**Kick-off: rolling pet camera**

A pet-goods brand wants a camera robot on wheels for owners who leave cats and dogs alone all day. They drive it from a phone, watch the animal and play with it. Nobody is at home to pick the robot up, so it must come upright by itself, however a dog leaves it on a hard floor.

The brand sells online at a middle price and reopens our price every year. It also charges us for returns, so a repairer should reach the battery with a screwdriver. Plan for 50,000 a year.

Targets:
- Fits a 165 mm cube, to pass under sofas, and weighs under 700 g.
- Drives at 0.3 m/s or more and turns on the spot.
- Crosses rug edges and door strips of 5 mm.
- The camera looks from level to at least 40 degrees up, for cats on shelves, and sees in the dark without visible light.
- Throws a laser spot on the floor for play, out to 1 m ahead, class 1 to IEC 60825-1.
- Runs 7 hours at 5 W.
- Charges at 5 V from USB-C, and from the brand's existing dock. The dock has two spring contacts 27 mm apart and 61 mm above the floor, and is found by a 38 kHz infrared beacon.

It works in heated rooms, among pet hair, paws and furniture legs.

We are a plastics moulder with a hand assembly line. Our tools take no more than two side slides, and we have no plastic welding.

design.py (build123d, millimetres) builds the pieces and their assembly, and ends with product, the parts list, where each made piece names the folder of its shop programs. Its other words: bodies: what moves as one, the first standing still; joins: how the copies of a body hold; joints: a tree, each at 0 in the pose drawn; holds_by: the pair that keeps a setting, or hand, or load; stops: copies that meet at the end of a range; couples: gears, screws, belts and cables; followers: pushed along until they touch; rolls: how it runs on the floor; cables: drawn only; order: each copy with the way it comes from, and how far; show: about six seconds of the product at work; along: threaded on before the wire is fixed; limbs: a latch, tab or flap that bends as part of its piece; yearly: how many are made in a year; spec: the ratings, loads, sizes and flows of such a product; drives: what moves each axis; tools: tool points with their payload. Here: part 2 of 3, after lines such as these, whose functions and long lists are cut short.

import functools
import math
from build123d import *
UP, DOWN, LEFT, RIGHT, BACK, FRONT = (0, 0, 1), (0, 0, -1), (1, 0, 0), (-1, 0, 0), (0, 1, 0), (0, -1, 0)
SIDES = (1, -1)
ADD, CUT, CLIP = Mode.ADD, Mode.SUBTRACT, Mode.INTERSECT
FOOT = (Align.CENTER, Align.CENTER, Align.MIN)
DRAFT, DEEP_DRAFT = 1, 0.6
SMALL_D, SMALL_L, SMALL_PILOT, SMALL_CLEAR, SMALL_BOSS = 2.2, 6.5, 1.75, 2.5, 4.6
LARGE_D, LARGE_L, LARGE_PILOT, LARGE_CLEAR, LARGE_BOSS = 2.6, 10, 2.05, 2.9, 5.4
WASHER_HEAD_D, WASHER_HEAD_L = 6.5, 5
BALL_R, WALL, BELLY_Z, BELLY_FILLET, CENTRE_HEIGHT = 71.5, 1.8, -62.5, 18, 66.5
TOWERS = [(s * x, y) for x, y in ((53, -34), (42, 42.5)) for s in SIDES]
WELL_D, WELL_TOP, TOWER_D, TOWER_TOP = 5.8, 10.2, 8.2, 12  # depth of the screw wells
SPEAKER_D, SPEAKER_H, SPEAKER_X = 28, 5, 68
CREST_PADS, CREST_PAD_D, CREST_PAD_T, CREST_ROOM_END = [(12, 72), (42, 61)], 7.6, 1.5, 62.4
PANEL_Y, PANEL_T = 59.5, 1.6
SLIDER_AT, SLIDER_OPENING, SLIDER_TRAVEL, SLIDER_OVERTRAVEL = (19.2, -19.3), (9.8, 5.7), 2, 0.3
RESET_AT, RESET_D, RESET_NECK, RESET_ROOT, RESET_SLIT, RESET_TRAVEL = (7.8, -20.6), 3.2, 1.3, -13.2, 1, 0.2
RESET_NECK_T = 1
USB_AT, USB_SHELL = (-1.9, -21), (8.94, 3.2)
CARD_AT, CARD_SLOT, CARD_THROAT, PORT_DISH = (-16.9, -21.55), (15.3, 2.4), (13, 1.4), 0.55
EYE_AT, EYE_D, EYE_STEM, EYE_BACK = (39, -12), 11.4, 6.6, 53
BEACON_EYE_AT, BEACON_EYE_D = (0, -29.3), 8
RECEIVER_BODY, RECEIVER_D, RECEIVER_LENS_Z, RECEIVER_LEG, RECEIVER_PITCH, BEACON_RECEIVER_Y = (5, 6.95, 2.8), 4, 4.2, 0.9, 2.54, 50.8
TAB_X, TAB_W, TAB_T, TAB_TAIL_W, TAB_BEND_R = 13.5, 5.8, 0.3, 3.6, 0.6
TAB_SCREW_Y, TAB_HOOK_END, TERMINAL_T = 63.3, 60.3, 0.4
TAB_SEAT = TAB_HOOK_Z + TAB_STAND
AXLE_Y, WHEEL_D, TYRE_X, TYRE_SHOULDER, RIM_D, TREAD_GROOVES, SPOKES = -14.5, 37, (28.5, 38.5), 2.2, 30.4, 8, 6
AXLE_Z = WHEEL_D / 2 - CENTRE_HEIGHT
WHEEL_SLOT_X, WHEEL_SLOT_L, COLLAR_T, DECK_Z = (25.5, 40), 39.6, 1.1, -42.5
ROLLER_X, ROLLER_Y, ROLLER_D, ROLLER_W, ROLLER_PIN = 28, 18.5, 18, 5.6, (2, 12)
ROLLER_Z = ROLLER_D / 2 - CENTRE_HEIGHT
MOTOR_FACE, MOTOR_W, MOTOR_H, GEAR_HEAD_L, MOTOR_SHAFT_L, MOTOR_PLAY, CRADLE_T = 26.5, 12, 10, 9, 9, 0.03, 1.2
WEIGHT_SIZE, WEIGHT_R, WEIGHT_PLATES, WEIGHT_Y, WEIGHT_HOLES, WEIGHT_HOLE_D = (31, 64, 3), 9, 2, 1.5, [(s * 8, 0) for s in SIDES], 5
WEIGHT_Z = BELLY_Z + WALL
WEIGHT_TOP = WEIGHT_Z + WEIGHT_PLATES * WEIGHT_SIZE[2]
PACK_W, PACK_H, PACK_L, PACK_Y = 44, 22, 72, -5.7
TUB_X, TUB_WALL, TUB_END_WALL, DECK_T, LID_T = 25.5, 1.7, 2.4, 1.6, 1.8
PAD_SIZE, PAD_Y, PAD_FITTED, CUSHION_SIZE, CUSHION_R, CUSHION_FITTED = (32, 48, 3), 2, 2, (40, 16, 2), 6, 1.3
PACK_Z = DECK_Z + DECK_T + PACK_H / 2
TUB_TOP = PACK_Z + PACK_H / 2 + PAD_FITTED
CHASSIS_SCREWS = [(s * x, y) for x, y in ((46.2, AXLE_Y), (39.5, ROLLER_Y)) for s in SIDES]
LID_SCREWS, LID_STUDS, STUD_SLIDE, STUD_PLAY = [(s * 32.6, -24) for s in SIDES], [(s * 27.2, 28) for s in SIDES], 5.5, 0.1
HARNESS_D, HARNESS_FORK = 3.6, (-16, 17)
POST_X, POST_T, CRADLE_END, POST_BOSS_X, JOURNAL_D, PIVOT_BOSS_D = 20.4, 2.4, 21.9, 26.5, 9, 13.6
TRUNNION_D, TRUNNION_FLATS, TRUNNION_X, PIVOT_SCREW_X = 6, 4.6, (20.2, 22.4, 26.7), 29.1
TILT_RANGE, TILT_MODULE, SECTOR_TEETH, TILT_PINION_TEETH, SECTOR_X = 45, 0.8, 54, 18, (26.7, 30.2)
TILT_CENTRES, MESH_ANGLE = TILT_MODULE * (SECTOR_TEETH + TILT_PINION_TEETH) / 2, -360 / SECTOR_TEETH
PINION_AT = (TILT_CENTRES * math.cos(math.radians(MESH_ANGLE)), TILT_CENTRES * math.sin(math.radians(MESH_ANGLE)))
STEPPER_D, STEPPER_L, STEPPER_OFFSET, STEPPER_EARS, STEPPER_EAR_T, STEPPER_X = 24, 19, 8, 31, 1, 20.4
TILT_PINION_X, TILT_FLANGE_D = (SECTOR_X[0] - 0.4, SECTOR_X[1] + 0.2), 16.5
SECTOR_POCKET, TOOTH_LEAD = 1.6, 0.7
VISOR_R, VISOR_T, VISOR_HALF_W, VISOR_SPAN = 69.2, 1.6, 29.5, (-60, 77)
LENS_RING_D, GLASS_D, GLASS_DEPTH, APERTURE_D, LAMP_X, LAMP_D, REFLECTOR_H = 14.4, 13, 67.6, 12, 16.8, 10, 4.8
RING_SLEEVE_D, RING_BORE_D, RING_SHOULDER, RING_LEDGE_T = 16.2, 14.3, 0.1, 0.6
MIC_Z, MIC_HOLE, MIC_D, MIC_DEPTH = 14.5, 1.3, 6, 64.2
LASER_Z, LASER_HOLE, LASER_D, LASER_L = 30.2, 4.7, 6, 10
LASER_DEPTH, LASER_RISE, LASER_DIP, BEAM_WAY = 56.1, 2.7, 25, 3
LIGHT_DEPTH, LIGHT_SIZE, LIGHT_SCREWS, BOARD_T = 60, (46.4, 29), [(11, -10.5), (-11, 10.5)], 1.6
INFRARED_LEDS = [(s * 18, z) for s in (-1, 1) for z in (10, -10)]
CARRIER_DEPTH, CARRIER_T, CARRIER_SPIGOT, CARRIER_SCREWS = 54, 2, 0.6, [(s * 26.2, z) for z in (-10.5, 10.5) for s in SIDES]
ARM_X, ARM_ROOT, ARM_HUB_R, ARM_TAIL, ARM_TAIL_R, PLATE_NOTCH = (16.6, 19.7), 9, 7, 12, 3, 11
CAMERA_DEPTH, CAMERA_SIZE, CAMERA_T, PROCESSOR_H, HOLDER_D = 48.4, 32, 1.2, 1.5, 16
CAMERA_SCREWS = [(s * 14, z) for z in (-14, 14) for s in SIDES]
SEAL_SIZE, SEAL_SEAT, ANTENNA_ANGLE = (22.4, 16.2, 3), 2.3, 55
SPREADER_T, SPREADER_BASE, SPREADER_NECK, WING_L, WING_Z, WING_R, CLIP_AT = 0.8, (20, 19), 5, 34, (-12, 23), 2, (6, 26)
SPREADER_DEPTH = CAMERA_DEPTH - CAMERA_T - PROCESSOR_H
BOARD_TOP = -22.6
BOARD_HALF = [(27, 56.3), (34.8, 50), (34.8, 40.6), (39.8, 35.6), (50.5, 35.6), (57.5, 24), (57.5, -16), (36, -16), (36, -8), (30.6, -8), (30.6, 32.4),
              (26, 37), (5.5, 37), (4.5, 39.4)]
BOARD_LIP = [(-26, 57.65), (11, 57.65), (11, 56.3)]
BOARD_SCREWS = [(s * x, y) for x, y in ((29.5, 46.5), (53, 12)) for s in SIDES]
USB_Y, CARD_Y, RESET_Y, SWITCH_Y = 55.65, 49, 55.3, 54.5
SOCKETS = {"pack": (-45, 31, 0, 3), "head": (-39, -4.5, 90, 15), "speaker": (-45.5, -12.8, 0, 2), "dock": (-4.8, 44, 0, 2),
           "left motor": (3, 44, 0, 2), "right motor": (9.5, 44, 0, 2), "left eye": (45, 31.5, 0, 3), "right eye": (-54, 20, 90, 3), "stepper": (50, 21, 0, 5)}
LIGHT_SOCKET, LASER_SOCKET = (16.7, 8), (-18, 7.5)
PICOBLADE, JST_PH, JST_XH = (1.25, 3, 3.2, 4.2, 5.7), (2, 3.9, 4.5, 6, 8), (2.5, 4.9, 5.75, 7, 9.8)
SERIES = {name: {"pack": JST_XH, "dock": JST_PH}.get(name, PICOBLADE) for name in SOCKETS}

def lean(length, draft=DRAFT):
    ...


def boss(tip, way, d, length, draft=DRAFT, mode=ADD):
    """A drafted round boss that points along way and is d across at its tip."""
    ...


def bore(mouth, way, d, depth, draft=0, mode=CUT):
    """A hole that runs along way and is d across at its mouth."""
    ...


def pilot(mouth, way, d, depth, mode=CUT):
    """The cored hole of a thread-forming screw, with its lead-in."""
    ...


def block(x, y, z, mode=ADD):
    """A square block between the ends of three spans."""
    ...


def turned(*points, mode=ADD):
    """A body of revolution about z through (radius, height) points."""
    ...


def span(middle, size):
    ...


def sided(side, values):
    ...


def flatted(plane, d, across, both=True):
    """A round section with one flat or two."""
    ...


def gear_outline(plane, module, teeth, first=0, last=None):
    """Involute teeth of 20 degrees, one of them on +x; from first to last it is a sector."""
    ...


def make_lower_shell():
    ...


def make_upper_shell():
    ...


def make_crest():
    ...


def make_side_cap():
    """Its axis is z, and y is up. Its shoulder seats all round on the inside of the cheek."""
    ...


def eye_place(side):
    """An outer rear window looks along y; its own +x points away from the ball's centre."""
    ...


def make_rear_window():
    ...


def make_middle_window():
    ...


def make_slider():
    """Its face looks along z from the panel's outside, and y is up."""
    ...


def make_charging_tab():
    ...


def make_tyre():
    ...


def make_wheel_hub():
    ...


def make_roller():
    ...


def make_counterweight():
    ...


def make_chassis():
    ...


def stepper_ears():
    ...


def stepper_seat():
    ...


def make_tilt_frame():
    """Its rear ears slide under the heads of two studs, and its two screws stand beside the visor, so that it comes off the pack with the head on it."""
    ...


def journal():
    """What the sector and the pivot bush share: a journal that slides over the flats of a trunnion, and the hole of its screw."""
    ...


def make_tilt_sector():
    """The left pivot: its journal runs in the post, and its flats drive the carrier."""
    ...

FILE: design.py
def make_tilt_pinion():
    """Its flange runs behind the sector's teeth, and keeps it on the shaft."""
    (start, end), tip = TILT_PINION_X, TILT_MODULE * (TILT_PINION_TEETH / 2 + 1)
    with BuildPart() as pinion:
        extrude(gear_outline(Plane.XY.offset(start), TILT_MODULE, TILT_PINION_TEETH), amount=end - start)
        turned((tip - 2 * TOOTH_LEAD, end), (tip + 1, end), (tip + 1, end - TOOTH_LEAD - 0.5), mode=CUT)
        bore((0, 0, start), DOWN, TILT_FLANGE_D, 1, mode=ADD)
        bore((0, 0, start), DOWN, 7.6, 1.6, mode=ADD)
        extrude(flatted(Plane.XY.offset(start - 2), 4.96, 2.96), amount=8, mode=CUT)
    return pinion.part


def make_pivot_bush():
    """The right pivot."""
    with BuildPart() as bush:
        bore((0, 0, TRUNNION_X[2]), UP, PIVOT_BOSS_D, PIVOT_SCREW_X - TRUNNION_X[2], mode=ADD)
        journal()
    return bush.part


def make_pack_cushion():
    with BuildPart() as cushion:
        with BuildSketch():
            RectangleRounded(*CUSHION_SIZE[:2], CUSHION_R)
        extrude(amount=CUSHION_SIZE[2])
    return cushion.part


def make_pack_pad():
    with BuildPart() as pad:
        with BuildSketch():
            RectangleRounded(*PAD_SIZE[:2], 3)
        extrude(amount=PAD_SIZE[2])
    return pad.part


# ---------------------------------------------------------------- head

def fore(x, z, depth):
    """A point of the head."""
    return x, -depth, z


def laser_axis():
    dip = math.radians(LASER_DIP)
    return Plane(fore(0, LASER_Z + LASER_RISE, LASER_DEPTH), LEFT, (0, -math.cos(dip), -math.sin(dip)))


def make_visor():
    """Moulded in black PC that passes infrared, so that the four infrared LEDs shine through it."""
    inner = VISOR_R - VISOR_T
    rim = lambda r, x: (x, math.sqrt(r * r - x * x))
    with BuildPart(mode=Mode.PRIVATE) as seats:
        boss(fore(0, 0, LIGHT_DEPTH), BACK, RING_SLEEVE_D + 2.6, 9)
        for s in SIDES:
            boss(fore(s * LAMP_X, 0, LIGHT_DEPTH + 1), BACK, LAMP_D + 2.6, 8)
        for x, z in LIGHT_SCREWS:
            boss(fore(x, z, LIGHT_DEPTH), BACK, SMALL_BOSS, 8)
        for x, z in CARRIER_SCREWS:
            boss(fore(x, z, CARRIER_DEPTH - CARRIER_SPIGOT), BACK, SMALL_BOSS, 11)
        boss(fore(0, MIC_Z, MIC_DEPTH - 2.5), BACK, MIC_D + 2.4, 6)
        block(span(0, 3), (-MIC_DEPTH + 2.5, -68), (8.8, MIC_Z - 3.5))
        with BuildSketch(Plane.XZ.offset(LASER_DEPTH - 4.5)):
            with Locations((0, LASER_Z + LASER_RISE)):
                SlotOverall(LASER_D + 7.6, LASER_D + 2.6, rotation=90)
        extrude(amount=14, taper=-DRAFT)
        Sphere(VISOR_R - 1, mode=CLIP)
    with BuildPart() as visor:
        with BuildSketch(Plane.XY.rotated((180 - VISOR_SPAN[1], 0, 0))):
            with BuildLine():
                outside = ThreePointArc(rim(VISOR_R, -VISOR_HALF_W), (0, VISOR_R), rim(VISOR_R, VISOR_HALF_W))
                inside = ThreePointArc(rim(inner, 0.08 - VISOR_HALF_W), (0, inner), rim(inner, VISOR_HALF_W - 0.08))
                Line(outside @ 0, inside @ 0)
                Line(outside @ 1, inside @ 1)
            make_face()
        revolve(axis=Axis.X, revolution_arc=VISOR_SPAN[1] - VISOR_SPAN[0])
        for s in SIDES:  # the skirt clears the wheel wells
            block(sided(s, (22.5, 35)), (AXLE_Y - WHEEL_SLOT_L / 2 - COLLAR_T - 0.7, 0), (-70, -30), CUT)
        add(seats.part)
        boss(fore(0, 0, GLASS_DEPTH + RING_SHOULDER), FRONT, RING_SLEEVE_D + 0.05, 9, DEEP_DRAFT, CUT)
        bore(fore(0, 0, LIGHT_DEPTH), FRONT, LENS_RING_D + 0.1, 10)
        for s in SIDES:
            bore(fore(s * LAMP_X, 0, LIGHT_DEPTH), FRONT, LAMP_D + 0.3, 9, DEEP_DRAFT)
        bore(fore(0, MIC_Z, MIC_DEPTH), BACK, MIC_D + 0.1, 3)
        bore(fore(0, MIC_Z, MIC_DEPTH), FRONT, MIC_HOLE, 4)
        # The laser lies against the sloping roof of its pocket, and points at the floor
        barrel = laser_axis()
        bore(barrel.origin, -barrel.z_dir, LASER_D + 0.06, 8)
        boss(barrel.origin + Vector(0, 1.2, 0.25), FRONT, LASER_D, 8, mode=CUT)
        bore(fore(0, LASER_Z, LASER_DEPTH - 5), FRONT, LASER_HOLE + 0.2, 13.5, DEEP_DRAFT)
        with BuildSketch(Plane(barrel.origin, RIGHT, barrel.z_dir)):  # a groove in the hole's roof passes the whole beam
            Circle(BEAM_WAY / 2)
            Rectangle(BEAM_WAY, 1.5, align=(Align.CENTER, Align.MIN))
        extrude(amount=5, mode=CUT)
        for x, z in LIGHT_SCREWS:
            pilot(fore(x, z, LIGHT_DEPTH), FRONT, SMALL_PILOT, 5.5)
        for x, z in CARRIER_SCREWS:
            pilot(fore(x, z, CARRIER_DEPTH - CARRIER_SPIGOT), FRONT, SMALL_PILOT, 7)
    return visor.part


def make_lens_ring():
    """Opaque. Its sleeve runs back round the lens to the light board, and keeps the visor's infrared out of the camera; its aperture passes 110 degrees."""
    r, glass, sleeve, inside, back = LENS_RING_D / 2, GLASS_D / 2, RING_SLEEVE_D / 2, RING_BORE_D / 2, LIGHT_DEPTH - GLASS_DEPTH
    taper = lean(-back, DEEP_DRAFT)
    with BuildPart() as ring:
        turned((inside + taper, back), (sleeve + taper, back), (sleeve, RING_SHOULDER), (r, RING_SHOULDER), (r, 1), (glass + 0.25, 1), (glass + 0.05, 0.7), (glass + 0.05, 0),
               (APERTURE_D / 2, 0), (APERTURE_D / 2, -RING_LEDGE_T), (inside, -RING_LEDGE_T))
    return ring.part


def make_carrier():
    back, (shoulder, key, end) = CARRIER_DEPTH - CARRIER_T, TRUNNION_X
    with BuildPart(mode=Mode.PRIVATE) as trunnion:
        r = TRUNNION_D / 2
        turned((0, key), (r, key), (r, end - 0.5), (r - 0.5, end), (0, end))
        block(span(0, 8), span(0, TRUNNION_FLATS), (key, end), CLIP)
        turned((0, ARM_X[0] + 1), (JOURNAL_D / 2, ARM_X[0] + 1), (JOURNAL_D / 2, shoulder), (r, shoulder), (r, key), (0, key))
    with BuildPart() as carrier:
        with BuildSketch(Plane.XZ.offset(back)):
            RectangleRounded(2 * VISOR_HALF_W, 28, 3)
            RectangleRounded(CAMERA_SIZE + 2, CAMERA_SIZE + 2, 3)
            with Locations(CARRIER_SCREWS):
                Circle(SMALL_CLEAR / 2, mode=CUT)
            with Locations([(s * (ARM_X[1] + 10), 0) for s in SIDES]):
                Rectangle(20, PLATE_NOTCH, mode=CUT)
        extrude(amount=CARRIER_T)
        for x, z in CARRIER_SCREWS:  # the visor's bosses centre the carrier
            bore(fore(x, z, CARRIER_DEPTH), BACK, SMALL_BOSS + 0.2, CARRIER_SPIGOT, 5)
        bore(fore(0, 0, CARRIER_DEPTH), FRONT, SEAL_SIZE[0] - 0.4, SEAL_SEAT, DRAFT, ADD)
        bore(fore(0, 0, back), FRONT, HOLDER_D + 0.5, CARRIER_T + SEAL_SEAT, DEEP_DRAFT)
        for x, z in CAMERA_SCREWS:
            boss(fore(x, z, CAMERA_DEPTH), BACK, SMALL_BOSS, back - CAMERA_DEPTH)
            pilot(fore(x, z, CAMERA_DEPTH), FRONT, SMALL_PILOT, 7)
        for s in SIDES:  # the right arm has a tail, which meets the frame at full tilt
            tail, tail_r = (ARM_TAIL, ARM_TAIL_R) if s < 0 else (2, ARM_HUB_R - 1.5)
            with BuildPart(mode=Mode.PRIVATE) as arm:
                with BuildSketch(Plane.YZ):
                    Polygon((-back, -ARM_ROOT), (0, -ARM_HUB_R), (tail, -tail_r), (tail, tail_r), (0, ARM_HUB_R), (-back, ARM_ROOT), align=None)
                    with Locations((tail, 0)):
                        Circle(tail_r)
                extrude(amount=s * 25)
                with BuildSketch(Plane((s * sum(ARM_X) / 2, -back, 0), LEFT, BACK)):
                    Rectangle(ARM_X[1] - ARM_X[0], 30)
                extrude(amount=back + 16, taper=DEEP_DRAFT, mode=CLIP)
            add(arm.part)
            add(trunnion.part.moved(Plane((0, 0, 0), (0, s, 0), (s, 0, 0)).location))
            pilot((s * end, 0, 0), (-s, 0, 0), LARGE_PILOT + 0.1, end - ARM_X[0])
    return carrier.part


def make_light_seal():
    with BuildPart() as seal:
        with BuildSketch():
            Circle(SEAL_SIZE[0] / 2)
            Circle(SEAL_SIZE[1] / 2, mode=CUT)
        extrude(amount=SEAL_SIZE[2])
    return seal.part


def make_heat_spreader():
    """Its base lies on z = 0, against the camera's processor; the wings rise along z, and y is up."""
    (width, height), x = SPREADER_BASE, (SPREADER_BASE[0] - SPREADER_T) / 2
    with BuildPart() as spreader:
        with BuildSketch(Plane.XZ):
            with BuildLine():
                FilletPolyline((-x, WING_L), (-x, SPREADER_T / 2), (x, SPREADER_T / 2), (x, WING_L), radius=1.5 * SPREADER_T)
            trace(line_width=SPREADER_T)
        extrude(amount=30, both=True)
        with BuildSketch(Plane.YZ):
            Rectangle(height, 2 * SPREADER_NECK + 2)
            with Locations((sum(WING_Z) / 2, (SPREADER_NECK + WING_L) / 2)):
                RectangleRounded(WING_Z[1] - WING_Z[0], WING_L - SPREADER_NECK, WING_R)
        extrude(amount=width, both=True, mode=CLIP)
    return spreader.part


# ---------------------------------------------------------------- circuit boards

def base_board_outline():
    return BOARD_HALF + [(-x, y) for x, y in BOARD_HALF[:0:-1]] + BOARD_LIP


def make_base_board():
    with BuildPart() as board:
        with BuildSketch() as outline:
            with BuildLine():
                Polyline(*base_board_outline(), close=True)
            make_face()
            fillet(outline.vertices(), 0.6)
            with Locations(BOARD_SCREWS):
                Circle(SMALL_CLEAR / 2, mode=CUT)
        extrude(amount=BOARD_T)
    return board.part


def make_light_board():
    """Its top, with the lamps, looks forward."""
    with BuildPart() as board:
        with BuildSketch():
            RectangleRounded(*LIGHT_SIZE, 5)
            Circle(HOLDER_D / 2 - 0.5, mode=CUT)
            with Locations((0, LIGHT_SIZE[1] / 2)):
                Circle(3.5, mode=CUT)
            with Locations(LIGHT_SCREWS):
                Circle(SMALL_CLEAR / 2, mode=CUT)
        extrude(amount=BOARD_T)
    return board.part


# ---------------------------------------------------------------- bought parts

def make_screw(d, length, head_d, head_h, point):
    """A pan head with a cross recess; point is the length of the tip's taper."""
    with BuildPart() as screw:
        turned((0, -length), (d * (0.1 if point > 1 else 0.38), -length), (d / 2, point - length), (d / 2, 0), (head_d / 2, 0), (head_d / 2, 0.55 * head_h), (head_d / 3, head_h), (0, head_h))
        with Locations((0, 0, head_h)):
            for turn in (0, 90):
                Box(head_d / 2, d / 4, head_h, rotation=(0, 0, turn), mode=CUT)
    return screw.part


def make_washer_head_screw():
    with BuildPart() as screw:
        add(make_screw(SMALL_D, WASHER_HEAD_L, 4.2, 1.9, 1.1))
        Cylinder(WASHER_HEAD_D / 2, 0.6, align=FOOT)
    return screw.part


def make_roller_pin():
    r, half = ROLLER_PIN[0] / 2, ROLLER_PIN[1] / 2
    with BuildPart() as pin:
        turned((0, 0), (r - 0.2, 0), (r, 0.2), (r, 2 * half - 0.2), (r - 0.2, 2 * half), (0, 2 * half))
    return pin.part


def make_gear_motor():
    """N20: a 12 x 10 gear head on a flatted can."""
    with BuildPart() as motor:
        block(span(0, MOTOR_W), span(0, MOTOR_H), (-GEAR_HEAD_L, 0))
        extrude(flatted(Plane.XY.offset(-24), MOTOR_W, MOTOR_H), amount=24 - GEAR_HEAD_L)
        bore((0, 0, 0), UP, 4, 0.7, mode=ADD)
        bore((0, 0, -24), DOWN, 5, 1, mode=ADD)
        bore((0, 0, 0.7), DOWN, 3.06, 6.7)
        for s in SIDES:
            block(span(s * 4.2, 0.4), span(0, 1.5), (-25.5, -24))
    return motor.part


def make_gear_motor_shaft():
    with BuildPart() as shaft:
        bore((0, 0, MOTOR_SHAFT_L), DOWN, 3, MOTOR_SHAFT_L + 5.95, mode=ADD)
        block(span(0, 4), (1, 2), (2, MOTOR_SHAFT_L), CUT)
    return shaft.part


def make_stepper():
    """24BYJ48: two ears with 3.2 mm holes at 31 mm. The origin is on the shaft, in the mounting face."""
    with BuildPart() as motor:
        bore((0, STEPPER_OFFSET, 0), DOWN, STEPPER_D, STEPPER_L, mode=ADD)
        block(span(0, 14), (STEPPER_OFFSET, STEPPER_OFFSET + 15.5), (-16.5, -0.5))
        with BuildSketch(Plane.XY.offset(stepper_seat() - STEPPER_X)):
            with Locations((0, STEPPER_OFFSET)):
                SlotCenterToCenter(STEPPER_EARS, 6)
        extrude(amount=-STEPPER_EAR_T)
        bore((0, 0, 0), UP, 9, 1.5, mode=ADD)
        for s in SIDES:
            bore((s * STEPPER_EARS / 2, STEPPER_OFFSET, 1), DOWN, 3.2, 4)
        bore((0, 0, 1.5), DOWN, 5.06, 7.5)
    return motor.part


def make_stepper_shaft():
    with BuildPart() as shaft:
        bore((0, 0, -5.95), UP, 5, 9.95, mode=ADD)
        extrude(flatted(Plane.XY.offset(4), 5, 3), amount=6)
    return shaft.part


def make_battery_pack():
    """Two 21700 cells side by side in shrink film, with their protection board between them."""
    with BuildPart() as pack:
        with BuildSketch(Plane.XZ):
            with GridLocations(PACK_W - PACK_H, 0, 2, 1):
                Circle(PACK_H / 2)
            Rectangle(PACK_W - PACK_H, PACK_H - 5)
        extrude(amount=PACK_L / 2, both=True)
    return pack.part


def make_speaker():
    r = SPEAKER_D / 2
    with BuildPart() as speaker:
        turned((0, -SPEAKER_H), (7, -SPEAKER_H), (7, -3), (r - 2, -2), (r, -2), (r, 0), (r - 1.5, 0), (5, -1.2), (0, -0.5))
    return speaker.part


def make_camera_module():
    """A 32 mm board with holes at 28 mm and an M12 x 0.5 lens holder; the sensor looks along z."""
    with BuildPart() as module:
        with BuildSketch():
            RectangleRounded(CAMERA_SIZE, CAMERA_SIZE, 1.5)
            with Locations(CAMERA_SCREWS):
                Circle(1.2, mode=CUT)
        extrude(amount=-CAMERA_T)
        block(span(0, 17), span(0, 17), (0, 3.5))  # infrared-cut filter
        bore((0, 0, 0), UP, HOLDER_D, 8.5, mode=ADD)
        bore((0, 0, 8.5), DOWN, 12, 6.5)
        block(span(0, 12), span(0, 12), (-CAMERA_T - PROCESSOR_H, -CAMERA_T))  # processor
        block(span(0, 15), (10.5, 14.5), (-CAMERA_T - 3, -CAMERA_T))  # sockets
        block(span(0, 12), (-15, -10), (-CAMERA_T - 1.5, -CAMERA_T))  # radio
    return module.part


def make_lens():
    with BuildPart() as lens:
        turned((0, 3.5), (6, 3.5), (6, 12.5), (7, 12.5), (7, 18), (5.2, 18), (4.6, 17.5), (3.8, 17.5), (3.2, 17), (0, 17))
        with Locations((0, 0, 14)):
            Sphere(4)
    return lens.part


def make_glass(d):
    with BuildPart() as glass:
        Cylinder(d / 2, 0.7, align=FOOT)
    return glass.part


def make_reflector():
    r = LAMP_D / 2
    with BuildPart() as reflector:
        turned((2.6, 0), (r + 1, 0), (r + 1, 1), (r, 1), (r, REFLECTOR_H), (r - 0.6, REFLECTOR_H), (3.7, 2.4))
    return reflector.part


def make_white_led():
    with BuildPart() as led:
        Box(3.45, 3.45, 0.8, align=FOOT)
        with Locations((0, 0, 0.8)):
            Sphere(1.45, arc_size1=0, align=FOOT)
    return led.part


def make_infrared_led():
    with BuildPart() as led:
        Box(3.5, 2.8, 0.7, align=FOOT)
    return led.part


def make_pir_dome():
    r = LAMP_D / 2
    with BuildPart() as dome:
        with BuildSketch(Plane.XZ):
            with BuildLine():
                RadiusArc((0, 9.4), (r, 5.6), 5.2)
                Polyline((r, 5.6), (r, 1), (r + 1, 1), (r + 1, 0), (r - 0.5, 0), (r - 0.5, 5.5))
                RadiusArc((r - 0.5, 5.5), (0, 8.9), -4.7)
                Line((0, 8.9), (0, 9.4))
            make_face()
        revolve(axis=Axis.Z)
    return dome.part


def make_can(d, length):
    """A round sensor, microphone or laser, with its face at z = 0."""
    with BuildPart() as can:
        turned((0, -length), (d / 2, -length), (d / 2, -0.3), (d / 2 - 0.3, 0), (d / 5, 0), (d / 5, -0.3), (0, -0.3))
    return can.part


def make_receiver():
    """Its lens stands on z = 0 and looks along z; its legs point along y."""
    (width, height, depth), base = RECEIVER_BODY, RECEIVER_LENS_Z
    with BuildPart() as receiver:
        block(span(0, width), (base - height, base), (-depth, 0))
        Sphere(RECEIVER_D / 2, arc_size1=0, align=FOOT)
        for k in (-1, 0, 1):
            block(span(k * RECEIVER_PITCH, 0.7), (base - 1, base + RECEIVER_LEG), span(-depth / 2, 0.5))
    return receiver.part


def make_ring_terminal():
    """A crimped eye; its wire leaves along -y."""
    with BuildPart() as terminal:
        with BuildSketch():
            Circle(2.5)
            Rectangle(2, 8, align=(Align.CENTER, Align.MAX))
            Circle(SMALL_CLEAR / 2, mode=CUT)
        extrude(amount=TERMINAL_T)
        bore((0, -4.5, 1.1), FRONT, 1.8, 3.5, mode=ADD)
    return terminal.part


def make_harness_clip():
    """A pad with two jaws; the harness runs along y."""
    with BuildPart() as clip:
        Box(9, 9, 1, align=FOOT)
        with BuildSketch(Plane.XZ):
            with Locations((0, 1 + HARNESS_D / 2)):
                Circle(HARNESS_D / 2 + 0.8)
                Circle(HARNESS_D / 2 - 0.1, mode=CUT)
                Rectangle(HARNESS_D - 1, HARNESS_D, align=(Align.CENTER, Align.MIN), mode=CUT)
        extrude(amount=2, both=True)
    return clip.part


def make_antenna():
    with BuildPart() as film:
        Sphere(VISOR_R - VISOR_T, rotation=(0, 90, 0))
        Sphere(VISOR_R - VISOR_T - 0.3, rotation=(0, 90, 0), mode=CUT)
        block(span(0, 34), span(0, 10), (50, 70), CLIP)
    return film.part


def make_socket(ways, pitch, ends, depth, height, mated):
    """A keyed wire-to-board socket with its plug in it."""
    width = (ways - 1) * pitch + ends
    with BuildPart() as socket:
        Box(width, depth, height, align=FOOT)
        Box(width - 1.2, depth - 1, mated, align=FOOT)
        block(span(0, 1), (depth / 2 - 0.4, depth / 2), (height / 2, height), CUT)
    return socket.part


def make_usb_socket():
    """The mouth is that of USB-C, 8.34 x 2.56; it looks along y."""
    with BuildPart() as socket:
        mouth = Plane((0, 3.4, USB_SHELL[1] / 2), LEFT, FRONT)
        with BuildSketch(mouth):
            RectangleRounded(*USB_SHELL, 1.5)
        extrude(amount=6.8)
        with BuildSketch(mouth):
            RectangleRounded(8.34, 2.56, 1.2)
        extrude(amount=6.2, mode=CUT)
        block(span(0, 6.7), (-3, 2), span(USB_SHELL[1] / 2, 0.7))
    return socket.part


def make_card_holder():
    """It takes a microSD card, 11 x 15 x 1."""
    with BuildPart() as holder:
        block(span(0, 13.8), (-7.8, 8.1), (0, 1.8))
        block(span(0, 11.1), (-5, 8.1), (0.5, 1.55), CUT)
        for y, width, height in ((5.6, 11.1, 1.05), (8.1, 13.2, 1.45)):  # its flared mouth
            with BuildSketch(Plane.XZ.offset(-y)), Locations((0, 1.025)):
                Rectangle(width, height)
        loft(ruled=True, mode=CUT)
    return holder.part


def make_switch():
    with BuildPart() as switch:
        block(span(0, 9), span(0, 3.6), (0, 3.5))
        block(span(0, 1.5 + SLIDER_TRAVEL), (-0.5, 1.8), span(1.75, 1.56), CUT)
    return switch.part


def make_switch_lever():
    with BuildPart() as lever:
        block(span(0, 1.5), (-0.47, 3.8), span(1.75, 1.5))
    return lever.part


def make_reset_switch():
    with BuildPart() as switch:
        block(span(0, 3.5), span(0, 2.9), (0, 1.35))
        block(span(0, 1.76), (0.6, 1.45), (0.27, 1.23), CUT)
    return switch.part


def make_reset_plunger():
    with BuildPart() as plunger:
        block(span(0, 1.7), (0.6 + RESET_TRAVEL, 2.1), (0.3, 1.2))
    return plunger.part


def make_side_socket(ways):
    """A keyed 1 mm socket with its plug in it; the lead leaves along y."""
    with BuildPart() as socket:
        block(span(0, ways + 2), (-1.7, 2.6), (0, 2.9))
        block(span(0, ways + 1), (2.6, 4), (0.3, 2.6))
    return socket.part


# ---------------------------------------------------------------- places

CENTRE = Pos(0, 0, CENTRE_HEIGHT)


def world(x, y, z):
    return [x, y, z + CENTRE_HEIGHT]


def seat(point, way):
    """A place whose z looks along way."""
    return CENTRE * Plane(point, z_dir=way).location


def outward(side, y=0, z=0):
    """z runs out to that side, and y is up."""
    return CENTRE * Pos(0, y, z) * Rot(0, 0, 90 - 90 * side) * Plane.YZ.location


def drive(side):
    return outward(side, AXLE_Y, AXLE_Z)


def on_face(depth, x=0, z=0):
    return CENTRE * Plane.XZ.offset(depth).location * Pos(x, z)


def on_panel(x, z, y=PANEL_Y):
    return CENTRE * Plane((x, y, z), RIGHT, BACK).location


def on_board(x, y, turn=0):
    return CENTRE * Pos(x, y, BOARD_TOP) * Rot(0, 0, turn)


def sockets(*names):
    return [on_board(*SOCKETS[name][:3]) for name in names]


def on_spreader():
    return on_panel(0, 0, -SPREADER_DEPTH)


if __name__ == "__main__":
    small, large = make_screw(SMALL_D, SMALL_L, 4.2, 1.83, 1.76), make_screw(LARGE_D, LARGE_L, 4.9, 2.16, 2.08)
    washer_head, weight, cushion, terminal = make_washer_head_screw(), make_counterweight(), make_pack_cushion(), make_ring_terminal()
    cap, eye, tab, receiver, infrared = make_side_cap(), make_rear_window(), make_charging_tab(), make_receiver(), make_infrared_led()
    tyre, hub, motor, shaft = make_tyre(), make_wheel_hub(), make_gear_motor(), make_gear_motor_shaft()
    roller, roller_pin, two_way, three_way = make_roller(), make_roller_pin(), make_socket(2, *PICOBLADE), make_socket(3, *PICOBLADE)
    tilt_mesh = outward(1, *PINION_AT) * Rot(0, 0, MESH_ANGLE + 180 / TILT_PINION_TEETH)
    slider_x, light_back, camera_back = SLIDER_AT[0] + SLIDER_TRAVEL / 2, LIGHT_DEPTH - BOARD_T, CAMERA_DEPTH - CAMERA_T
    assembly = Compound(children=[
        CENTRE * make_lower_shell(),  # Lower shell-1
        CENTRE * make_upper_shell(),  # Upper shell-1

        *[seat((x, y, WELL_TOP), DOWN) * large for x, y in TOWERS],  # Shell screw
        CENTRE * make_crest(),  # Crest-1
        *[seat((0, y, z - CREST_PAD_T), DOWN) * small for y, z in CREST_PADS],  # Crest screw
        *[outward(s) * cap for s in SIDES],  # Side cap
        outward(-1) * Pos(0, 0, SPEAKER_X) * make_speaker(),  # Speaker-1
        *[CENTRE * eye_place(s) * eye for s in SIDES],  # Rear window
        on_panel(*BEACON_EYE_AT) * make_middle_window(),  # Middle window-1
        *[place * receiver for place in [on_panel(s * EYE_AT[0], EYE_AT[1], EYE_BACK) for s in SIDES] + [on_panel(*BEACON_EYE_AT, BEACON_RECEIVER_Y)]],  # Dock receiver
        *[CENTRE * Pos(s * TAB_X, 0, 0) * tab for s in SIDES],  # Charging tab
        *[CENTRE * Pos(s * TAB_X, TAB_SCREW_Y, TAB_SEAT + TAB_T) * terminal for s in SIDES],  # Dock terminal
        *[seat((s * TAB_X, TAB_SCREW_Y, TAB_SEAT + TAB_T + TERMINAL_T), UP) * washer_head for s in SIDES],  # Tab screw
        on_panel(slider_x, SLIDER_AT[1]) * make_slider(),  # Slider-1
        *[drive(s) * Pos(0, 0, MOTOR_FACE) * motor for s in SIDES],  # Gear motor
        *[drive(s) * Pos(0, 0, MOTOR_FACE) * shaft for s in SIDES],  # Gear motor shaft
        *[drive(s) * hub for s in SIDES],  # Wheel hub
        *[drive(s) * tyre for s in SIDES],  # Tyre
        *[outward(s, ROLLER_Y, ROLLER_Z) * Pos(0, 0, ROLLER_X) * roller for s in SIDES],  # Roller
        *[outward(s, ROLLER_Y, ROLLER_Z) * Pos(0, 0, ROLLER_X - ROLLER_PIN[1] / 2) * roller_pin for s in SIDES],  # Roller pin
        *[CENTRE * Pos(0, WEIGHT_Y, WEIGHT_Z + k * WEIGHT_SIZE[2]) * weight for k in range(WEIGHT_PLATES)],  # Counterweight
        *[seat((x, WEIGHT_Y + y, WEIGHT_TOP), UP) * washer_head for x, y in WEIGHT_HOLES],  # Weight screw
        CENTRE * make_chassis(),  # Chassis-1
        *[seat((x, y, TUB_TOP + LID_T + STUD_PLAY), UP) * washer_head for x, y in LID_STUDS],  # Frame stud
        *[seat((x, y, DECK_Z + DECK_T), UP) * small for x, y in CHASSIS_SCREWS],  # Chassis screw
        CENTRE * Pos(0, PACK_Y, PACK_Z) * make_battery_pack(),  # Battery pack-1
        *[CENTRE * Plane((0, PACK_Y + s * PACK_L / 2, PACK_Z), LEFT, (0, s, 0)).location * cushion for s in SIDES],  # Pack cushion
        CENTRE * Pos(0, PAD_Y, TUB_TOP - PAD_SIZE[2]) * make_pack_pad(),  # Pack pad-1
        CENTRE * Pos(0, 0, BOARD_TOP - BOARD_T) * make_base_board(),  # Base board-1
        *[on_board(x, y) * small for x, y in BOARD_SCREWS],  # Board screw
        on_board(USB_AT[0], USB_Y) * make_usb_socket(),  # USB socket-1
        on_board(CARD_AT[0], CARD_Y) * make_card_holder(),  # Card holder-1
        on_board(RESET_AT[0], RESET_Y) * make_reset_switch(),  # Reset switch-1
        on_board(RESET_AT[0], RESET_Y) * make_reset_plunger(),  # Reset plunger-1
        on_board(SLIDER_AT[0], SWITCH_Y) * make_switch(),  # Power switch-1
        on_board(slider_x, SWITCH_Y) * make_switch_lever(),  # Switch lever-1
        sockets("pack")[0] * make_socket(3, *JST_XH),  # Pack socket-1
        sockets("head")[0] * make_socket(SOCKETS["head"][3], *PICOBLADE),  # Head socket-1
        sockets("dock")[0] * make_socket(2, *JST_PH),  # Dock socket-1
        sockets("stepper")[0] * make_socket(5, *PICOBLADE),  # Stepper socket-1
        *[place * two_way for place in sockets("left motor", "right motor", "speaker")],  # Lead socket
        *[place * three_way for place in sockets("left eye", "right eye")],  # Receiver socket
        CENTRE * make_tilt_frame(),  # Tilt frame-1
        *[seat((x, y, TUB_TOP + LID_T), UP) * small for x, y in LID_SCREWS],  # Frame screw
        outward(1, *PINION_AT) * Pos(0, 0, STEPPER_X) * make_stepper(),  # Stepper-1
        tilt_mesh * Pos(0, 0, STEPPER_X) * make_stepper_shaft(),  # Stepper shaft-1
        *[seat((stepper_seat() - STEPPER_EAR_T, y, z), RIGHT) * small for y, z in stepper_ears()],  # Stepper screw
        tilt_mesh * make_tilt_pinion(),  # Tilt pinion-1
        outward(1) * make_tilt_sector(),  # Tilt sector-1
        seat((PIVOT_SCREW_X, 0, 0), LEFT) * large,  # Sector screw-1
        outward(-1) * make_pivot_bush(),  # Pivot bush-1
        seat((-PIVOT_SCREW_X, 0, 0), RIGHT) * large,  # Bush screw-1
        CENTRE * make_visor(),  # Visor-1
        on_face(GLASS_DEPTH) * make_lens_ring(),  # Lens ring-1
        on_face(GLASS_DEPTH) * make_glass(GLASS_D),  # Lens glass-1
        on_face(LIGHT_DEPTH, -LAMP_X) * make_reflector(),  # Reflector-1
        on_face(LIGHT_DEPTH + REFLECTOR_H, -LAMP_X) * make_glass(LAMP_D),  # Lamp glass-1
        on_face(LIGHT_DEPTH, LAMP_X) * make_pir_dome(),  # PIR dome-1
        on_face(MIC_DEPTH, 0, MIC_Z) * make_can(MIC_D, 2.7),  # Microphone-1
        CENTRE * laser_axis().location * make_can(LASER_D, LASER_L),  # Laser-1
        CENTRE * Rot(90 - ANTENNA_ANGLE, 0, 0) * make_antenna(),  # Antenna-1
        on_face(light_back) * make_light_board(),  # Light board-1
        on_face(LIGHT_DEPTH, -LAMP_X) * make_white_led(),  # White LED-1
        *[on_face(LIGHT_DEPTH, x, z) * infrared for x, z in INFRARED_LEDS],  # Infrared LED
        on_face(LIGHT_DEPTH + 4.5, LAMP_X) * make_can(5.4, 4.5),  # PIR sensor-1
        on_face(light_back, *LIGHT_SOCKET) * Rot(0, 180, 0) * make_side_socket(7),  # Light socket-1
        on_face(light_back, *LASER_SOCKET) * Rot(0, 180, 0) * make_side_socket(2),  # Laser socket-1
        *[seat(fore(x, z, light_back), BACK) * small for x, z in LIGHT_SCREWS],  # Light screw
        CENTRE * make_carrier(),  # Carrier-1
        *[seat(fore(x, z, CARRIER_DEPTH - CARRIER_T), BACK) * small for x, z in CARRIER_SCREWS],  # Carrier screw
        on_face(CARRIER_DEPTH + SEAL_SEAT) * make_light_seal(),  # Light seal-1
        on_face(CAMERA_DEPTH) * make_camera_module(),  # Camera module-1
        on_face(CAMERA_DEPTH) * make_lens(),  # Lens-1
        *[seat(fore(x, z, camera_back), BACK) * small for x, z in CAMERA_SCREWS],  # Camera screw
        on_spreader() * make_heat_spreader(),  # Heat spreader-1
        on_spreader() * Plane((SPREADER_BASE[0] / 2 - SPREADER_T, *CLIP_AT), BACK, RIGHT).location * make_harness_clip(),  # Harness clip-1
    ])


# ---------------------------------------------------------------- the product

def copies(name, *numbers):
    """Names of copies: those numbered, or the first."""
    return [f"{name}-{n}" for n in numbers or (1,)]


def first(*names):
    return [f"{name}-1" for name in names]


def made(folder, material, finish, **more):
    return {"folder": folder, "material": material, "finish": finish, **more}


def bought(name, material, finish, grams, **more):
    return {"bought": name, "material": material, "finish": finish, "grams": grams, **more}


def tapped(d, pitch, places, top, bottom):
    return [{"male": False, "d": d, "pitch": pitch, "from": [*at, top], "to": [*at, bottom]} for at in places]


def put(names, way=None, travel=30, **more):
    return {"put": names, **({"from": list(way), "travel": travel} if way else {}), **more}


def lead(d, colours, body, start_way, points, end_way, across=LEFT, from_point=None):
    """Wires side by side, one of each colour, through points on a body; from_point on, they lie on the frame."""
    places, colours = [Vector(p) for p in points], colours.split()
    bends = [(b - a).normalized() + (c - b).normalized() for a, b, c in zip(places, places[1:], places[2:])]
    ways = [[round(v, 3) for v in way.normalized()] for way in (Vector(start_way), *bends, Vector(end_way))]
    bodies = ["frame" if from_point is not None and k >= from_point else body for k in range(len(places))]
    return [{"d": d, "finish": f"{colour} rubber",
             "through": [[on, world(*(place + Vector(across) * (d + 0.05) * (n - (len(colours) - 1) / 2))), way] for on, place, way in zip(bodies, places, ways)]}
            for n, colour in enumerate(colours)]


def plug(name):
    return (*SOCKETS[name][:2], BOARD_TOP + SERIES[name][-1])


def drive_steps(n, side):
    out = (side, 0, 0)
    return [
        {"group": f"wheel {n}", "steps": [put(copies("Wheel hub", n)), put(copies("Tyre", n), out, 15)]},
        {"group": f"drive {n}", "steps": [put(copies("Gear motor", n) + copies("Gear motor shaft", n)), put([f"@wheel {n}"], out, 15)]},
        put([f"@drive {n}"], UP, 80),
        {"group": f"roller {n}", "steps": [put(copies("Roller pin", n)), put(copies("Roller", n), out, 15)]},
        put([f"@roller {n}"], UP, 80)]


WHITE, BLACK, GLOSS_BLACK = "#f1f1f3 plastic", "#151516 plastic", "#222224 plastic"
FOUR, SMALL_SCREW, LARGE_SCREW = (1, 2, 3, 4), {"bought": "TAPPING 2.2x6.5"}, {"bought": "TAPPING 2.6x10"}
WASHER_HEAD_SCREW = bought("washer-head tapping screw 2.2 x 5", "steel", "zinc steel", 0.35, threads=[{"male": True, "d": SMALL_D, "pitch": -1, "from": [0, 0, 0], "to": [0, 0, -WASHER_HEAD_L]}])
GEAR_MOTOR, STEPPER = "N20 gear motor 3.7 V 100:1, 180 rpm, 0.7 A stalled, 9 mm shaft", "24BYJ48 geared stepper motor 5 V 64:1 with slip clutch"
INFRARED_PC = "infrared-transmitting black"
SWITCH, KEY_SWITCH = "slide switch SPDT JS102011SAQN", "side-push tactile switch EVQP7A"
ON_BASE_BOARD = first("Power switch", "Reset switch", "USB socket", "Card holder", "Pack socket", "Head socket", "Dock socket", "Stepper socket") + copies("Lead socket", 1, 2, 3) + copies("Receiver socket", 1, 2)
ON_LIGHT_BOARD = first("Light socket", "Laser socket", "White LED", "PIR sensor") + copies("Infrared LED", *FOUR)
TONGUE_R = RESET_D / 2 + 0.02
HARNESS_IN_HEAD = [fore(-4, 9, 34), *[fore(-6.4, CLIP_AT[0], SPREADER_DEPTH - CLIP_AT[1] + end) for end in (3.5, -3.5)], (-3.5, -2, 1)]
HARNESS = [*HARNESS_IN_HEAD, (-4, 11, -5.5), *[(HARNESS_FORK[0] + end, HARNESS_FORK[1], -9) for end in (3.5, -3.5)], (-31, 13, -5.5), (-38, 3, -4), plug("head")]
WHEELS, PAIR, TRIPLE = [(1, 1, "left"), (2, -1, "right")], "red black", "white black red"

product = {
    "name": "Pet camera tumbler robot",
    "yearly": 50000,
    "pieces": {
        "Lower shell": made("lower_shell", "PC-ABS", WHITE), "Upper shell": made("upper_shell", "PC-ABS", WHITE),
        "Crest": made("crest", "PC-ABS", WHITE), "Side cap": made("side_cap", "ABS", WHITE),
        "Visor": made("visor", "PC", GLOSS_BLACK, grade=INFRARED_PC),
        "Rear window": made("rear_window", "PC", BLACK, grade=INFRARED_PC), "Middle window": made("middle_window", "PC", BLACK, grade=INFRARED_PC),
        "Slider": made("slider", "ABS", "#303032 plastic"), "Charging tab": made("charging_tab", "phosphor bronze", "nickel"),
        "Wheel hub": made("wheel_hub", "acetal (POM)", BLACK), "Tyre": made("tyre", "TPE", "black rubber"), "Roller": made("roller", "acetal (POM)", BLACK),
        "Chassis": made("chassis", "ABS", "#3a3b3e plastic"), "Tilt frame": made("tilt_frame", "ABS", "#3a3b3e plastic"),
        "Pack pad": made("pack_pad", "foam", "black foam"), "Pack cushion": made("pack_cushion", "foam", "black foam"), "Tilt pinion": made("tilt_pinion", "PA6", "#e8dfc0 plastic"),
        "Tilt sector": made("tilt_sector", "acetal (POM)", "white plastic"), "Pivot bush": made("pivot_bush", "acetal (POM)", "white plastic"),
        "Lens ring": made("lens_ring", "PA6", BLACK), "Carrier": made("carrier", "PC", BLACK),
        "Light seal": made("light_seal", "foam", "black foam"), "Heat spreader": made("heat_spreader", "aluminium 1050-H14", "black anodised aluminium"),
        "Base board": made("base_board", "FR4", "green"), "Light board": made("light_board", "FR4", "black"), "Counterweight": made("counterweight", "steel DC01", "zinc steel"),
        **{name: SMALL_SCREW for name in ("Crest screw", "Chassis screw", "Board screw", "Frame screw", "Stepper screw", "Light screw", "Carrier screw", "Camera screw")},
        **{name: LARGE_SCREW for name in ("Shell screw", "Sector screw", "Bush screw")}, **{name: WASHER_HEAD_SCREW for name in ("Weight screw", "Frame stud", "Tab screw")},
        "Roller pin": {"bought": "ISO2338 2x12"}, "Dock terminal": bought("crimp ring terminal M2, 5 A", "brass", "tin", 0.15),
        "Harness clip": bought("self-adhesive cable clip 3.5 mm", "PA6", "white plastic", 0.15),
        "Gear motor": bought(GEAR_MOTOR, "steel", "steel", 9.3),
        "Gear motor shaft": bought(GEAR_MOTOR, "steel", "steel", 0.7),
        "Stepper": bought(STEPPER, "steel", "zinc steel", 24),
        "Stepper shaft": bought(STEPPER, "brass", "brass", 2),
        "Battery pack": bought("lithium-ion battery pack 3.7 V 10000 mAh, 2 x 21700 cells in parallel, with protection board and thermistor", "steel", "#2f6fc0 plastic", 152),
        "Speaker": bought("speaker 28 mm 8 ohm 1 W", "steel", "dark grey paint", 6),
        "Camera module": bought("Wi-Fi camera module 32 x 32, 2560 x 1440, IR-cut filter, audio amplifier, 5 V 1.5 W, radio on its own 3.3 V standby input", "FR4", "#1d6b3a plastic", 9, threads=tapped(12, 0.5, [(0, 0)], 8.5, 2)),
        "Lens": bought("M12 x 0.5 board lens, 110 degrees", "glass", "#4630a8 plastic", 4, threads=[{"male": True, "d": 12, "pitch": 0.5, "from": [0, 0, 12.5], "to": [0, 0, 3.5]}]),
        "Lens glass": bought("coated glass disc 13 x 0.7", "glass", "clear", 0.2), "Lamp glass": bought("glass disc 10 x 0.7", "glass", "clear", 0.1),
        "Infrared LED": bought("infrared LED 2835, 940 nm, 1.5 V 45 mA 0.07 W", "epoxy", "white plastic", 0.02),
        "Reflector": bought("LED reflector 10 mm", "PC", "chrome", 0.3), "White LED": bought("white LED 3535, 3 V 60 mA", "ceramic", "#f0e070 plastic", 0.05),
        "PIR dome": bought("PIR Fresnel dome 10 mm", "HDPE", BLACK, 0.2), "PIR sensor": bought("digital PIR sensor, TO-46, 3.3 V", "steel", "nickel", 0.4),
        "Microphone": bought("electret microphone 6 x 2.7 in a rubber boot", "aluminium", "dark grey paint", 0.3),
        "Laser": bought("red laser module 6 x 10, 3 V 20 mA, class 1", "brass", "dark grey paint", 1.5),
        "Antenna": bought("adhesive film antenna 2.4 GHz", "PET", BLACK, 0.3), "Dock receiver": bought("infrared receiver TSOP38238, 38 kHz, 3.3 V", "epoxy", BLACK, 0.2),
        "USB socket": bought("USB-C socket USB4125, 5 V 3 A", "stainless steel", "nickel", 0.8), "Card holder": bought("microSD holder DM3AT, push-push", "stainless steel", "dark grey paint", 0.6),
        "Reset switch": bought(KEY_SWITCH, "PA6", BLACK, 0.04), "Reset plunger": bought(KEY_SWITCH, "PA6", BLACK, 0.01),
        "Power switch": bought(SWITCH, "PA6", BLACK, 0.3), "Switch lever": bought(SWITCH, "PA6", BLACK, 0.05),
        "Pack socket": bought("JST XH socket and plug, 3 ways, 3 A", "PA6", "white plastic", 0.6), "Dock socket": bought("JST PH socket and plug, 2 ways, 2 A", "PA6", "white plastic", 0.3),
        **{name: bought(f"PicoBlade socket and plug, {ways} ways, 1 A", "PA6", "#efe9d5 plastic", 0.05 * ways) for name, ways in (("Head socket", 15), ("Stepper socket", 5), ("Lead socket", 2), ("Receiver socket", 3))},
        **{name: bought(f"JST SH socket and plug, {ways} ways, 1 A", "PA6", "#efe9d5 plastic", 0.03 * ways) for name, ways in (("Light socket", 7), ("Laser socket", 2))},
    },
    "bodies": {
        "frame": first("Lower shell"),
        "head": first("Visor", "Lens ring", "Lens glass", "Reflector", "Lamp glass", "PIR dome", "Microphone", "Laser", "Antenna", "Light board", "Carrier", "Light seal", "Camera module", "Lens",
                      "Heat spreader", "Harness clip", "Tilt sector", "Sector screw", "Pivot bush", "Bush screw")
                + ON_LIGHT_BOARD + copies("Light screw", 1, 2) + copies("Carrier screw", *FOUR) + copies("Camera screw", *FOUR),
        "tilt motor": first("Stepper shaft", "Tilt pinion"),
        **{f"{side} wheel": [f"{name}-{n}" for name in ("Gear motor shaft", "Wheel hub", "Tyre")] for n, _, side in WHEELS},
        **{f"{side} roller": copies("Roller", n) for n, _, side in WHEELS},
        "slider": first("Slider", "Switch lever"),
        "plunger": first("Reset plunger"),
    },
    "joins": [
        # Flats drive the hubs and the pinion, and lugs the tyres; hubs and pinion are also shut in by their neighbours
        *[[f"{a}-{n}", f"{b}-{n}", "press"] for n in (1, 2) for a, b in (("Wheel hub", "Gear motor shaft"), ("Tyre", "Wheel hub"))],
        ["Tilt pinion-1", "Stepper shaft-1", "press"],
        *[[cap, shell, "press"] for cap in copies("Side cap", 1, 2) for shell in first("Lower shell", "Upper shell")],
        *[[name, "Base board-1", "solder"] for name in ON_BASE_BOARD + copies("Dock receiver", 3)], *[[name, "Light board-1", "solder"] for name in ON_LIGHT_BOARD],
        *[[name, "Visor-1", "glue"] for name in first("Lens ring", "Microphone", "Laser")],
        *[[name, "Lower shell-1", "glue"] for name in copies("Rear window", 1, 2) + first("Middle window")],
        *[[f"Dock receiver-{n}", f"Rear window-{n}", "glue"] for n in (1, 2)],
        ["Lens glass-1", "Lens ring-1", "glue"], ["Lamp glass-1", "Reflector-1", "glue"], ["Speaker-1", "Side cap-2", "glue"],
        # Foams, clip and antenna stick by their own adhesive backing, the heat spreader by thermal tape
        ["Pack pad-1", "Tilt frame-1", "glue"], *[[name, "Battery pack-1", "glue"] for name in copies("Pack cushion", 1, 2)], ["Light seal-1", "Carrier-1", "glue"],
        ["Antenna-1", "Visor-1", "glue"], ["Heat spreader-1", "Camera module-1", "glue"], ["Harness clip-1", "Heat spreader-1", "glue"],
    ],
    "joints": [
        {"name": "tilt", "type": "hinge", "on": "frame", "moves": "head", "at": world(0, 0, 0), "axis": RIGHT, "range": [0, TILT_RANGE]},
        {"name": "tilt motor", "type": "hinge", "on": "frame", "moves": "tilt motor", "at": world(STEPPER_X, *PINION_AT), "axis": RIGHT},
        *[{"name": f"{side} wheel", "type": "hinge", "on": "frame", "moves": f"{side} wheel", "at": world(s * sum(TYRE_X) / 2, AXLE_Y, AXLE_Z), "axis": LEFT} for _, s, side in WHEELS],
        *[{"name": f"{side} roller", "type": "hinge", "on": "frame", "moves": f"{side} roller", "at": world(s * ROLLER_X, ROLLER_Y, ROLLER_Z), "axis": LEFT} for _, s, side in WHEELS],
        {"name": "power", "type": "slide", "on": "frame", "moves": "slider", "at": world(SLIDER_AT[0], PANEL_Y, SLIDER_AT[1]), "axis": RIGHT, "range": [0, SLIDER_TRAVEL], "holds_by": first("Switch lever", "Power switch")},
        {"name": "plunger", "type": "slide", "on": "frame", "moves": "plunger", "at": world(RESET_AT[0], RESET_Y, BOARD_TOP + 0.75), "axis": FRONT, "range": [0, RESET_TRAVEL]},
    ],
    "limbs": [{"name": "reset", "of": "Lower shell-1", "box": [[RESET_AT[0] - TONGUE_R, PANEL_Y - 2, RESET_AT[1] - TONGUE_R], [RESET_AT[0] + TONGUE_R, PANEL_Y + 0.5, RESET_ROOT]],
               "at": world(RESET_AT[0], PANEL_Y - RESET_NECK_T / 2, RESET_ROOT), "axis": RIGHT, "range": [0, 3.5]}],
    "followers": [{"joint": "plunger", "between": ["Reset plunger-1", "reset"], "toward": -1}],
    "stops": [*[{"joint": "tilt", "at": end, "between": first("Carrier", "Tilt frame")} for end in (0, TILT_RANGE)],
              *[{"joint": "power", "at": end, "between": first("Switch lever", "Power switch")} for end in (0, SLIDER_TRAVEL)],
              {"joint": "plunger", "at": RESET_TRAVEL, "between": first("Reset plunger", "Reset switch")}],
    "couples": [{"follows": "tilt motor", "drive": "tilt", "ratio": -SECTOR_TEETH / TILT_PINION_TEETH, "between": first("Tilt pinion", "Tilt sector")}],
    # Wheels: 0.02 N m rated and 0.08 stalled at the gear motor's shaft. Tilt: 0.03 N m pull-in at the stepper, times 3 at 90%.
    # The rollers lift at 2.5 m/s2, so the controller ramps each start and stop at 1.2 m/s2, and never brakes by shorting a running motor.
    "drives": [{"joint": "tilt", "by": first("Stepper", "Stepper shaft"), "rated": 0.08, "peak": 0.09, "speed": 15},
               *[{"joint": f"{side} wheel", "by": [f"Gear motor-{n}", f"Gear motor shaft-{n}"], "rated": 0.02, "peak": 0.08, "speed": 1080} for n, _, side in WHEELS]],
    "tools": [{"on": "Lens-1", "at": world(*fore(0, 0, GLASS_DEPTH)), "payload_kg": 0}],
    "rolls": {"along": FRONT, "wheels": [[f"{side} {kind}", f"{name}-{n}"] for kind, name in (("wheel", "Tyre"), ("roller", "Roller")) for n, _, side in WHEELS]},
